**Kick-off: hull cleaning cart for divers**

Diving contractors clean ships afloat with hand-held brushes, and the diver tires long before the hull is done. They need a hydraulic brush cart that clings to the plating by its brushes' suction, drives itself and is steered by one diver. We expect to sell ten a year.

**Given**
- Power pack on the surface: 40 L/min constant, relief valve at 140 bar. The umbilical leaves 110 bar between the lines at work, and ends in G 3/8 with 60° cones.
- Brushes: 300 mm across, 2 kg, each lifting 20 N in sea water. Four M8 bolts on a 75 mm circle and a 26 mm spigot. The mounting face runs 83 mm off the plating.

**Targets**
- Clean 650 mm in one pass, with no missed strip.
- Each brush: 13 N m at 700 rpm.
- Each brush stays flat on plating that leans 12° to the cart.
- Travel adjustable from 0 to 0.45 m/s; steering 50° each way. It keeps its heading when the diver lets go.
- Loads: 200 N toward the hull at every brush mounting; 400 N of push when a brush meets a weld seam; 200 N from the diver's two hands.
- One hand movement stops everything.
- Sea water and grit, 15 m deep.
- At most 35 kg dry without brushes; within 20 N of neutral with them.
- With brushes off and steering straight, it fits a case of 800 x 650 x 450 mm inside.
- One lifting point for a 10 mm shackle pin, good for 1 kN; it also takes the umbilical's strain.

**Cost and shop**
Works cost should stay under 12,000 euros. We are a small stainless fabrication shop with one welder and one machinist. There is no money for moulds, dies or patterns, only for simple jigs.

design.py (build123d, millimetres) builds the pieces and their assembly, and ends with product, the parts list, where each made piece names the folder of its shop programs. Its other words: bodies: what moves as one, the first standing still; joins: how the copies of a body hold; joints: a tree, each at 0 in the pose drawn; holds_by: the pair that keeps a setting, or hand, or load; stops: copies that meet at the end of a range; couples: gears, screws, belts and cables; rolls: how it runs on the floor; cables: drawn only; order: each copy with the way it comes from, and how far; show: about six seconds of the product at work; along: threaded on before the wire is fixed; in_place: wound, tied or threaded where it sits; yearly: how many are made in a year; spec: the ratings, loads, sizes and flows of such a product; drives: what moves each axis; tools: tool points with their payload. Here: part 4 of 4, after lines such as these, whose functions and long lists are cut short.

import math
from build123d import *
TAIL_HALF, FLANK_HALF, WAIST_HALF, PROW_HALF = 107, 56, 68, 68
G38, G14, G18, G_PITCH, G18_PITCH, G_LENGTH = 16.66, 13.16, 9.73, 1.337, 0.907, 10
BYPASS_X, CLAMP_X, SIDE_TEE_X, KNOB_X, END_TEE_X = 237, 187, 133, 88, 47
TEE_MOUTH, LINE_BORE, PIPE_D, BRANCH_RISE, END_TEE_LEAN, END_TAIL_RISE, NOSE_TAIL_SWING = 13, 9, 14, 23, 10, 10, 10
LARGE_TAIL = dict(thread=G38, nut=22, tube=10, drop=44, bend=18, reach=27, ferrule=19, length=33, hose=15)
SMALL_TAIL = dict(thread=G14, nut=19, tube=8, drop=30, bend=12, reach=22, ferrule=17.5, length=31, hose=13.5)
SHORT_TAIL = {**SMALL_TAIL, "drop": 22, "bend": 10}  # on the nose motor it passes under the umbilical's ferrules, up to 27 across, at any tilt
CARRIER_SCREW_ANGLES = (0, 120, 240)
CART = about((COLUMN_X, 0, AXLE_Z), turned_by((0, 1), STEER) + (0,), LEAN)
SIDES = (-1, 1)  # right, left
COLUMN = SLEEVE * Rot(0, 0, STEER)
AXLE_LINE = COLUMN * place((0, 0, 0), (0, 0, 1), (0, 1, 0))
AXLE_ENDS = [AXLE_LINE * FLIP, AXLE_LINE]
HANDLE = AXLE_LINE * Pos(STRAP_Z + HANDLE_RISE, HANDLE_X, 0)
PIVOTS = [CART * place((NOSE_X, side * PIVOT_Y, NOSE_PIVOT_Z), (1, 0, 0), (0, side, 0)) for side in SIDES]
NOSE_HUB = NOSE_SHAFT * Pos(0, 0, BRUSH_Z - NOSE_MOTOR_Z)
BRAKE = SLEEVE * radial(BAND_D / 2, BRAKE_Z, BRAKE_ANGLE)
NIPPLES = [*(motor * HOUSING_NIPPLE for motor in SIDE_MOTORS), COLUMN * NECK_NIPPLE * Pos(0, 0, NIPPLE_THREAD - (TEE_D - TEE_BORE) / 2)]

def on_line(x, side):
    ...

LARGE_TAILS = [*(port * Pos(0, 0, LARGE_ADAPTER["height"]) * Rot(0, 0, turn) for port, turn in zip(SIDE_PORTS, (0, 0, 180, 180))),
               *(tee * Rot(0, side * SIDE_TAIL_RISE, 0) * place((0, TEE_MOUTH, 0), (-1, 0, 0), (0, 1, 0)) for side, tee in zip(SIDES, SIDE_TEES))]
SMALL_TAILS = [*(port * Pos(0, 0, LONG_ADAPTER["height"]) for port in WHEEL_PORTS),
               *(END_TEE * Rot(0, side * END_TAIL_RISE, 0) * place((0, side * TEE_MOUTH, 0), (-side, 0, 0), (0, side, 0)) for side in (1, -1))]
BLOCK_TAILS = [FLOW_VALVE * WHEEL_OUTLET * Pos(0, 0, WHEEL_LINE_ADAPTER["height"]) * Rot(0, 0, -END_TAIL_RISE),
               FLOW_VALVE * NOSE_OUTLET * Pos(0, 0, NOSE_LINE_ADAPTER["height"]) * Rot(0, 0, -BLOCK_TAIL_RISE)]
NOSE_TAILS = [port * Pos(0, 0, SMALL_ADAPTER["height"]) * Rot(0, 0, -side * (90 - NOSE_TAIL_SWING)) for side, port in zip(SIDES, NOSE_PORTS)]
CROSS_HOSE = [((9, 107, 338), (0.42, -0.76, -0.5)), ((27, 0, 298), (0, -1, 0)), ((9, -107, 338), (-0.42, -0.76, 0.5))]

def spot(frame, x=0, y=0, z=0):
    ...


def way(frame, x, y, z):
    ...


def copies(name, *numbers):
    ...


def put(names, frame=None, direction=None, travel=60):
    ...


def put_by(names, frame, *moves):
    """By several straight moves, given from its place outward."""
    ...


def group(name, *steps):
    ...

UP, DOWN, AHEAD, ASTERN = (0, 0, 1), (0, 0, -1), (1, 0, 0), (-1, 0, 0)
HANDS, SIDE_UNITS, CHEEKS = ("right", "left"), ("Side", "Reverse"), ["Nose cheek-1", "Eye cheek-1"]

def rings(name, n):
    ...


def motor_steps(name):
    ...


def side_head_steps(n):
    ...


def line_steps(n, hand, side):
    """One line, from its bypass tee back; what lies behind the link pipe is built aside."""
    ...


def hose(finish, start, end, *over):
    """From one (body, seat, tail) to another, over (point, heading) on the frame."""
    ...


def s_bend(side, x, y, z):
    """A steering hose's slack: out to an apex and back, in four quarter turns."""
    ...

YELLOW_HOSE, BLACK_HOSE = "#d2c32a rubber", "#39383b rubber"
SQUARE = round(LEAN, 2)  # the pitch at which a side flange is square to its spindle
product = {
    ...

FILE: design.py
    # The cart has no electrics. Its one supply is oil from the surface power pack, a fixed pump of 40 L/min with its relief valve at 140 bar: in at the left umbilical adapter, back by the right one.
    # At work 110 bar stand between the two lines, and the umbilical takes 20. Three branches lie side by side between the lines; a brush's drag rises with its speed, so the brushes share the oil steadily.
    #   Stop: the ball valve joins the two lines ahead of every motor.
    #   Side motors, 17 L/min, 800 rpm, 53 bar and 14.7 N m each: left tee, left motor (in at the front port), cross hose, right motor (in at the rear port), right tee.
    #   Nose motor, 21 L/min, 1000 rpm, 100 bar and 27.7 N m: valve block, left loop, motor, right loop, end tee.
    #     The left motor is the reverse one, so both side brushes turn against the nose brush. The pair has the nose motor's pressure and size, so the reactions cancel at any load.
    #   Wheel motor, 0 to 2 L/min, 0 to 0.52 m/s: cartridge in the valve block, left S-bend, motor, right S-bend, end tee.
    #     The cartridge keeps 7 bar across its needle, so the knob alone sets the travel, by 0.17 m/s a turn, and shuts it off. With 95 bar left for it, the motor has 42 N m.
    #     Going down a ship's side, the return line's 10 bar and the motor's own friction hold 7 N m.
    # All hoses are compact one-braid hose, SAE 100R17, 210 bar, tight-bend type: DN8 bends to R45, DN6 to R40.
    "cables": [
        # The three side hoses lie still: the two short ones at R54, the cross hose at R70
        *(hose(YELLOW_HOSE, ("frame", LARGE_TAILS[4 + k], LARGE_TAIL), ("frame", LARGE_TAILS[2 * k], LARGE_TAIL), ((29, side * 126, 345), (-0.6, side * 0.72, 0.35))) for k, side in enumerate(SIDES)),
        hose(YELLOW_HOSE, ("frame", LARGE_TAILS[3], LARGE_TAIL), ("frame", LARGE_TAILS[1], LARGE_TAIL), *CROSS_HOSE),
        # The steering hoses lie at R44, and open out as the column turns
        *(hose(BLACK_HOSE, ("frame", *start), ("column", SMALL_TAILS[k], SMALL_TAIL), *s_bend(*apex))
          for k, (start, apex) in enumerate([((SMALL_TAILS[2], SMALL_TAIL), (-1, -98, 104, 336)), ((BLOCK_TAILS[0], SHORT_TAIL), (1, -107, 105, 342))])),
        *(hose(BLACK_HOSE, ("frame", *start), ("nose head", NOSE_TAILS[k], SHORT_TAIL), ((228, side * 148, 295), (1, 0, -0.1)))
          for k, (start, side) in enumerate([((SMALL_TAILS[3], SMALL_TAIL), -1), ((BLOCK_TAILS[1], SHORT_TAIL), 1)])),
    ],
    "order": [
        put("Deck-1"), put("Spine rib-1", CART, DOWN, 80), put("Rear floor-1", CART, DOWN, 80), put_by("Cross rib-1", CART, (30, 0, 0), (0, 0, -120)),
        put(["Keel rib-1", *copies("Stiffener", *range(1, 7))], CART, DOWN, 120), put("Front floor-1", CART, DOWN),
        group("sleeve", put("Column sleeve-1"), put("Stop boss-1", CART, AHEAD, 20), put("Brake boss-1", BRAKE, UP, 20)), put("@sleeve", CART, ASTERN),
        put(copies("Stand-off", 1, 2, 3, 4), CART, (0, -1, 0)), put(copies("Stand-off", 5, 6, 7, 8), CART, (0, 1, 0)),

        put("Stop tab-1", CART, AHEAD), put(CHEEKS, CART, AHEAD), put(copies("Clamp plate", 1, 2), CART, UP),
        *(put_by(f"Middle float-{n}", CART, (2 * FLANK_HALF, 0, 0), (0, side * 200, 0)) for n, side in enumerate(2 * SIDES, 1)),
        *(put(f"Front float-{n}", CART, (0, side, 0), 200) for n, side in enumerate(2 * SIDES, 1)),
        *(put(f"Rear float-{n}", CART, (0, side, 0), 200) for n, side in enumerate(SIDES, 1)),
        put("Steering bush-1", CART, DOWN), put("Steering bush-2", CART, UP), *(put(f"Pivot bush-{n}", pivot, DOWN, 20) for n, pivot in enumerate(PIVOTS, 1)),
        put("Anode-1", CART, DOWN), put("Anode screw-1", CART, DOWN),

        *(group(f"{hand} sleeve", put(f"Seal sleeve-{n}"), put(f"Sleeve O-ring-{n}", AXLE_LINE, UP, 20)) for n, hand in enumerate(HANDS, 1)),
        group("axle", put("Axle-1"), put("Bevel gear-1", AXLE_LINE, UP, 130), put("Gear pin-2", AXLE_LINE, AHEAD),
              *(put(parts, end, UP, 110) for n, end in enumerate(AXLE_ENDS, 1) for parts in (f"Gear shim-{n}", rings("Axle", n), f"@{HANDS[n - 1]} sleeve"))),
        *(group(f"{hand} cap", put(f"Axle cap-{n}"), put(f"Lip seal-{n + 2}", end, UP), put(f"Cap O-ring-{n}", end, DOWN)) for n, (hand, end) in enumerate(zip(HANDS, AXLE_ENDS), 1)),
        group("pinion shaft", put("Pinion shaft-1"), put("Pinion shim-2", COLUMN, DOWN)),
        group("wheel motor", *motor_steps("Wheel"), put("Shaft key-3", COLUMN, AHEAD)),
        group("wheel drive", put("Pinion carrier-1"), put("Carrier O-ring-1", COLUMN, DOWN, 80), put(rings("Pinion", 1), COLUMN, UP, 80), put("Snap ring-1", COLUMN, UP),
              put("@pinion shaft", COLUMN, UP, 110), put("Steady bush-3", COLUMN, UP), put("Spigot O-ring-3", COLUMN, UP, 20), put("@wheel motor", COLUMN, UP),
              put(copies("Screw seal", 3, 4, 5), COLUMN, DOWN, 100), put(copies("Wheel motor screw", 1, 2, 3), COLUMN, DOWN, 100),
              put("Pinion shim-1", COLUMN, DOWN), put("Bevel pinion-1", COLUMN, DOWN), put("Gear pin-1", COLUMN, AHEAD)),
        group("column", put("Column foot-1"), put("Axle tube-1", COLUMN, DOWN), put("Turning tube-1", COLUMN, UP), put("@axle", AXLE_LINE, UP, 190),
              *(put(f"@{hand} cap", end, UP, 110) for hand, end in zip(HANDS, AXLE_ENDS)), put("@wheel drive", COLUMN, UP, 240),
              *(put(f"Carrier screw-{n}", COLUMN * Rot(0, 0, angle), AHEAD) for n, angle in enumerate(CARRIER_SCREW_ANGLES, 1)),
              put("Drain plug-1", COLUMN, DOWN, 20), put("Grease nipple-3", NIPPLES[2], UP, 20),
              *(step for n, end in enumerate(AXLE_ENDS, 1) for step in (put(f"Wheel key-{n}", end, AHEAD), put([f"Wheel centre-{n}", f"Tyre-{n}"], end, UP, 90), put(f"Wheel washer-{n}", end, UP))),
              put("Dome nut, thread lock-1", AXLE_ENDS[0], UP), put("Lock nut-1", AXLE_ENDS[1], UP)),
        put("@column", COLUMN, DOWN, 180), put("Stop screw-1", CART, AHEAD, 30), *(put(name, BRAKE, UP, 46) for name in ("Brake pad-1", "Brake spring-1", "Brake screw-1")),
        group("handle", put("Handle bar-1"), put("Handle strap-1", COLUMN, DOWN), put("Handle cap-1", HANDLE, DOWN), put("Handle cap-2", HANDLE, UP)),
        put(copies("Long adapter", 1, 2), COLUMN, UP), put("@handle", COLUMN, UP), put(copies("Strap screw, thread lock", 1, 2, 3, 4), COLUMN, UP, 20),

        *side_head_steps(1), *side_head_steps(2), put(copies("Large adapter", 1, 2, 3, 4), CART, UP),
        group("nose motor", *motor_steps("Nose")),
        group("nose head", put("Nose shelf-1"), put(copies("Cradle cheek", 1, 2), CART, UP, 100), *(put(f"Pivot boss-{n}", pivot, UP) for n, pivot in enumerate(PIVOTS, 1)),
              put("@nose motor", CART, UP, 140), put(copies("Nose motor screw, thread lock", 1, 2, 3), CART, DOWN),
              put("Nose key-1", NOSE_HUB, AHEAD), *(put(name, NOSE_HUB, DOWN) for name in ("Brush hub-1", "End washer-1", "End screw, thread lock-1")),
              put("Set screw, thread lock-1", NOSE_HUB, AHEAD), put(copies("Small adapter", 1, 2), CART, UP)),
        put("@nose head", CART, AHEAD, 110), *(put(f"{name}-{n}", pivot, UP) for n, pivot in enumerate(PIVOTS, 1) for name in ("Pivot spring", "Pivot sleeve", "Pivot bolt, thread lock")),
        put("Rear belly float-1", CART, DOWN, 20), put("Belly float-1", CART, DOWN, 20),

        group("right line", put("Line tee-1"), put("Return socket-1", CART, ASTERN), put("End tee-1", CART, ASTERN),
              *(put(f"Small hose tail-{n}", SMALL_TAILS[n - 1], UP) for n in (3, 4)), put("Large hose tail-5", LARGE_TAILS[4], UP)),
        group("left line", put("Valve block-1"), put("Rear expander-1", CART, ASTERN, 20), put("Link expander-1", CART, DOWN, 20), put("Line tee-2", CART, AHEAD),
              put(["Flow valve body-1", "Flow valve knob-1", "Flow valve cap-1"], CART, UP), put("Wheel line adapter-1", BLOCK_TAILS[0], UP), put("Nose line adapter-1", BLOCK_TAILS[1], UP),
              *(put(f"Block hose tail-{n}", seat, UP) for n, seat in enumerate(BLOCK_TAILS, 1)), put("Large hose tail-6", LARGE_TAILS[5], UP)),
        group("lines", put(["Bypass valve body-1", "Bypass valve lever-1"]), *(step for n, line in enumerate(zip(HANDS, SIDES), 1) for step in line_steps(n, *line))),
        put(copies("Clamp half", 1, 2), CART, UP), put("@lines", CART, UP), put(copies("Clamp half", 3, 4), CART, UP), put(copies("Clamp screw, thread lock", 1, 2, 3, 4), CART, UP),
        put(copies("Large hose tail", 1, 2, 3, 4), CART, UP),
        put_by(copies("Small hose tail", 1, 2), COLUMN, (0, 0, G_LENGTH + 1), (70, 0, 0)), put_by(copies("Nose hose tail", 1, 2), CART, (0, 0, G_LENGTH + 1), (70, 0, 0)),
        {**put("Cable tie-1"), "in_place": "tied"},
    ],
    "show": [
        {"move": {"right tilt": 12, "left tilt": -12, "right pitch": SQUARE + 8, "left pitch": SQUARE + 8}, "seconds": 0.7},
        {"move": {"right tilt": 0, "left tilt": 0, "right pitch": SQUARE, "left pitch": SQUARE, "flow": 360}, "seconds": 0.7},
        {"move": {"wheels": 180, "right brush": 900, "left brush": 900, "nose brush": -1080, "nose tilt": -12}, "seconds": 1.5, "steady": True},
        {"move": {"wheels": 300, "right brush": 1800, "left brush": 1800, "nose brush": -2160, "steering": 25}, "seconds": 1.5, "steady": True},
        {"move": {"wheels": 420, "right brush": 2700, "left brush": 2700, "nose brush": -3240, "nose tilt": 0, "steering": -25}, "seconds": 1.5, "steady": True},
        {"move": {"bypass": 90, "steering": 0}, "seconds": 0.8},
    ],
    # It weighs 28.2 kg (29.5 with a foam of 130 kg/m3) and displaces 20.7 L, 15.8 of them foam, so without brushes it is 70 N heavy in sea water.
    # It dives only with its brushes, whose foam-cored discs of 300 x 50 lift 20 N each and trim it to 10 N heavy
    # The umbilical's strain line is shackled to the eye, and holds the cart when the suction ends.
    # The flow listed is the bypass alone; the three motor circuits run through the hoses above
    # Of a brush's 700 N of suction, most goes back through its bristles; 200 N reach the hub. The wheels can push a brush against a weld seam with 400 N.
    "spec": {"grams": 26000, "depth_m": 15, "use": "outdoor, wet, salt water",
             "loads": [{"on": "Gimbal hub-1", "newtons": 200, "way": way(CART, *DOWN)}, {"on": "Brush hub-1", "newtons": 200, "way": way(CART, *DOWN)},
                       {"on": "Gimbal hub-2", "newtons": 400, "way": way(CART, *ASTERN)}, {"joint": "wheels", "newton_metres": 32}],
             "flows": [{"of": "oil", "bar": 140, "in": spot(on_line(BYPASS_X + TEE_MOUTH + 24, 1)), "out": spot(on_line(BYPASS_X + TEE_MOUTH + 24, -1)),
                        "open": {"bypass": 90}, "shut": {"bypass": 0}, "bore": 6}]},
}
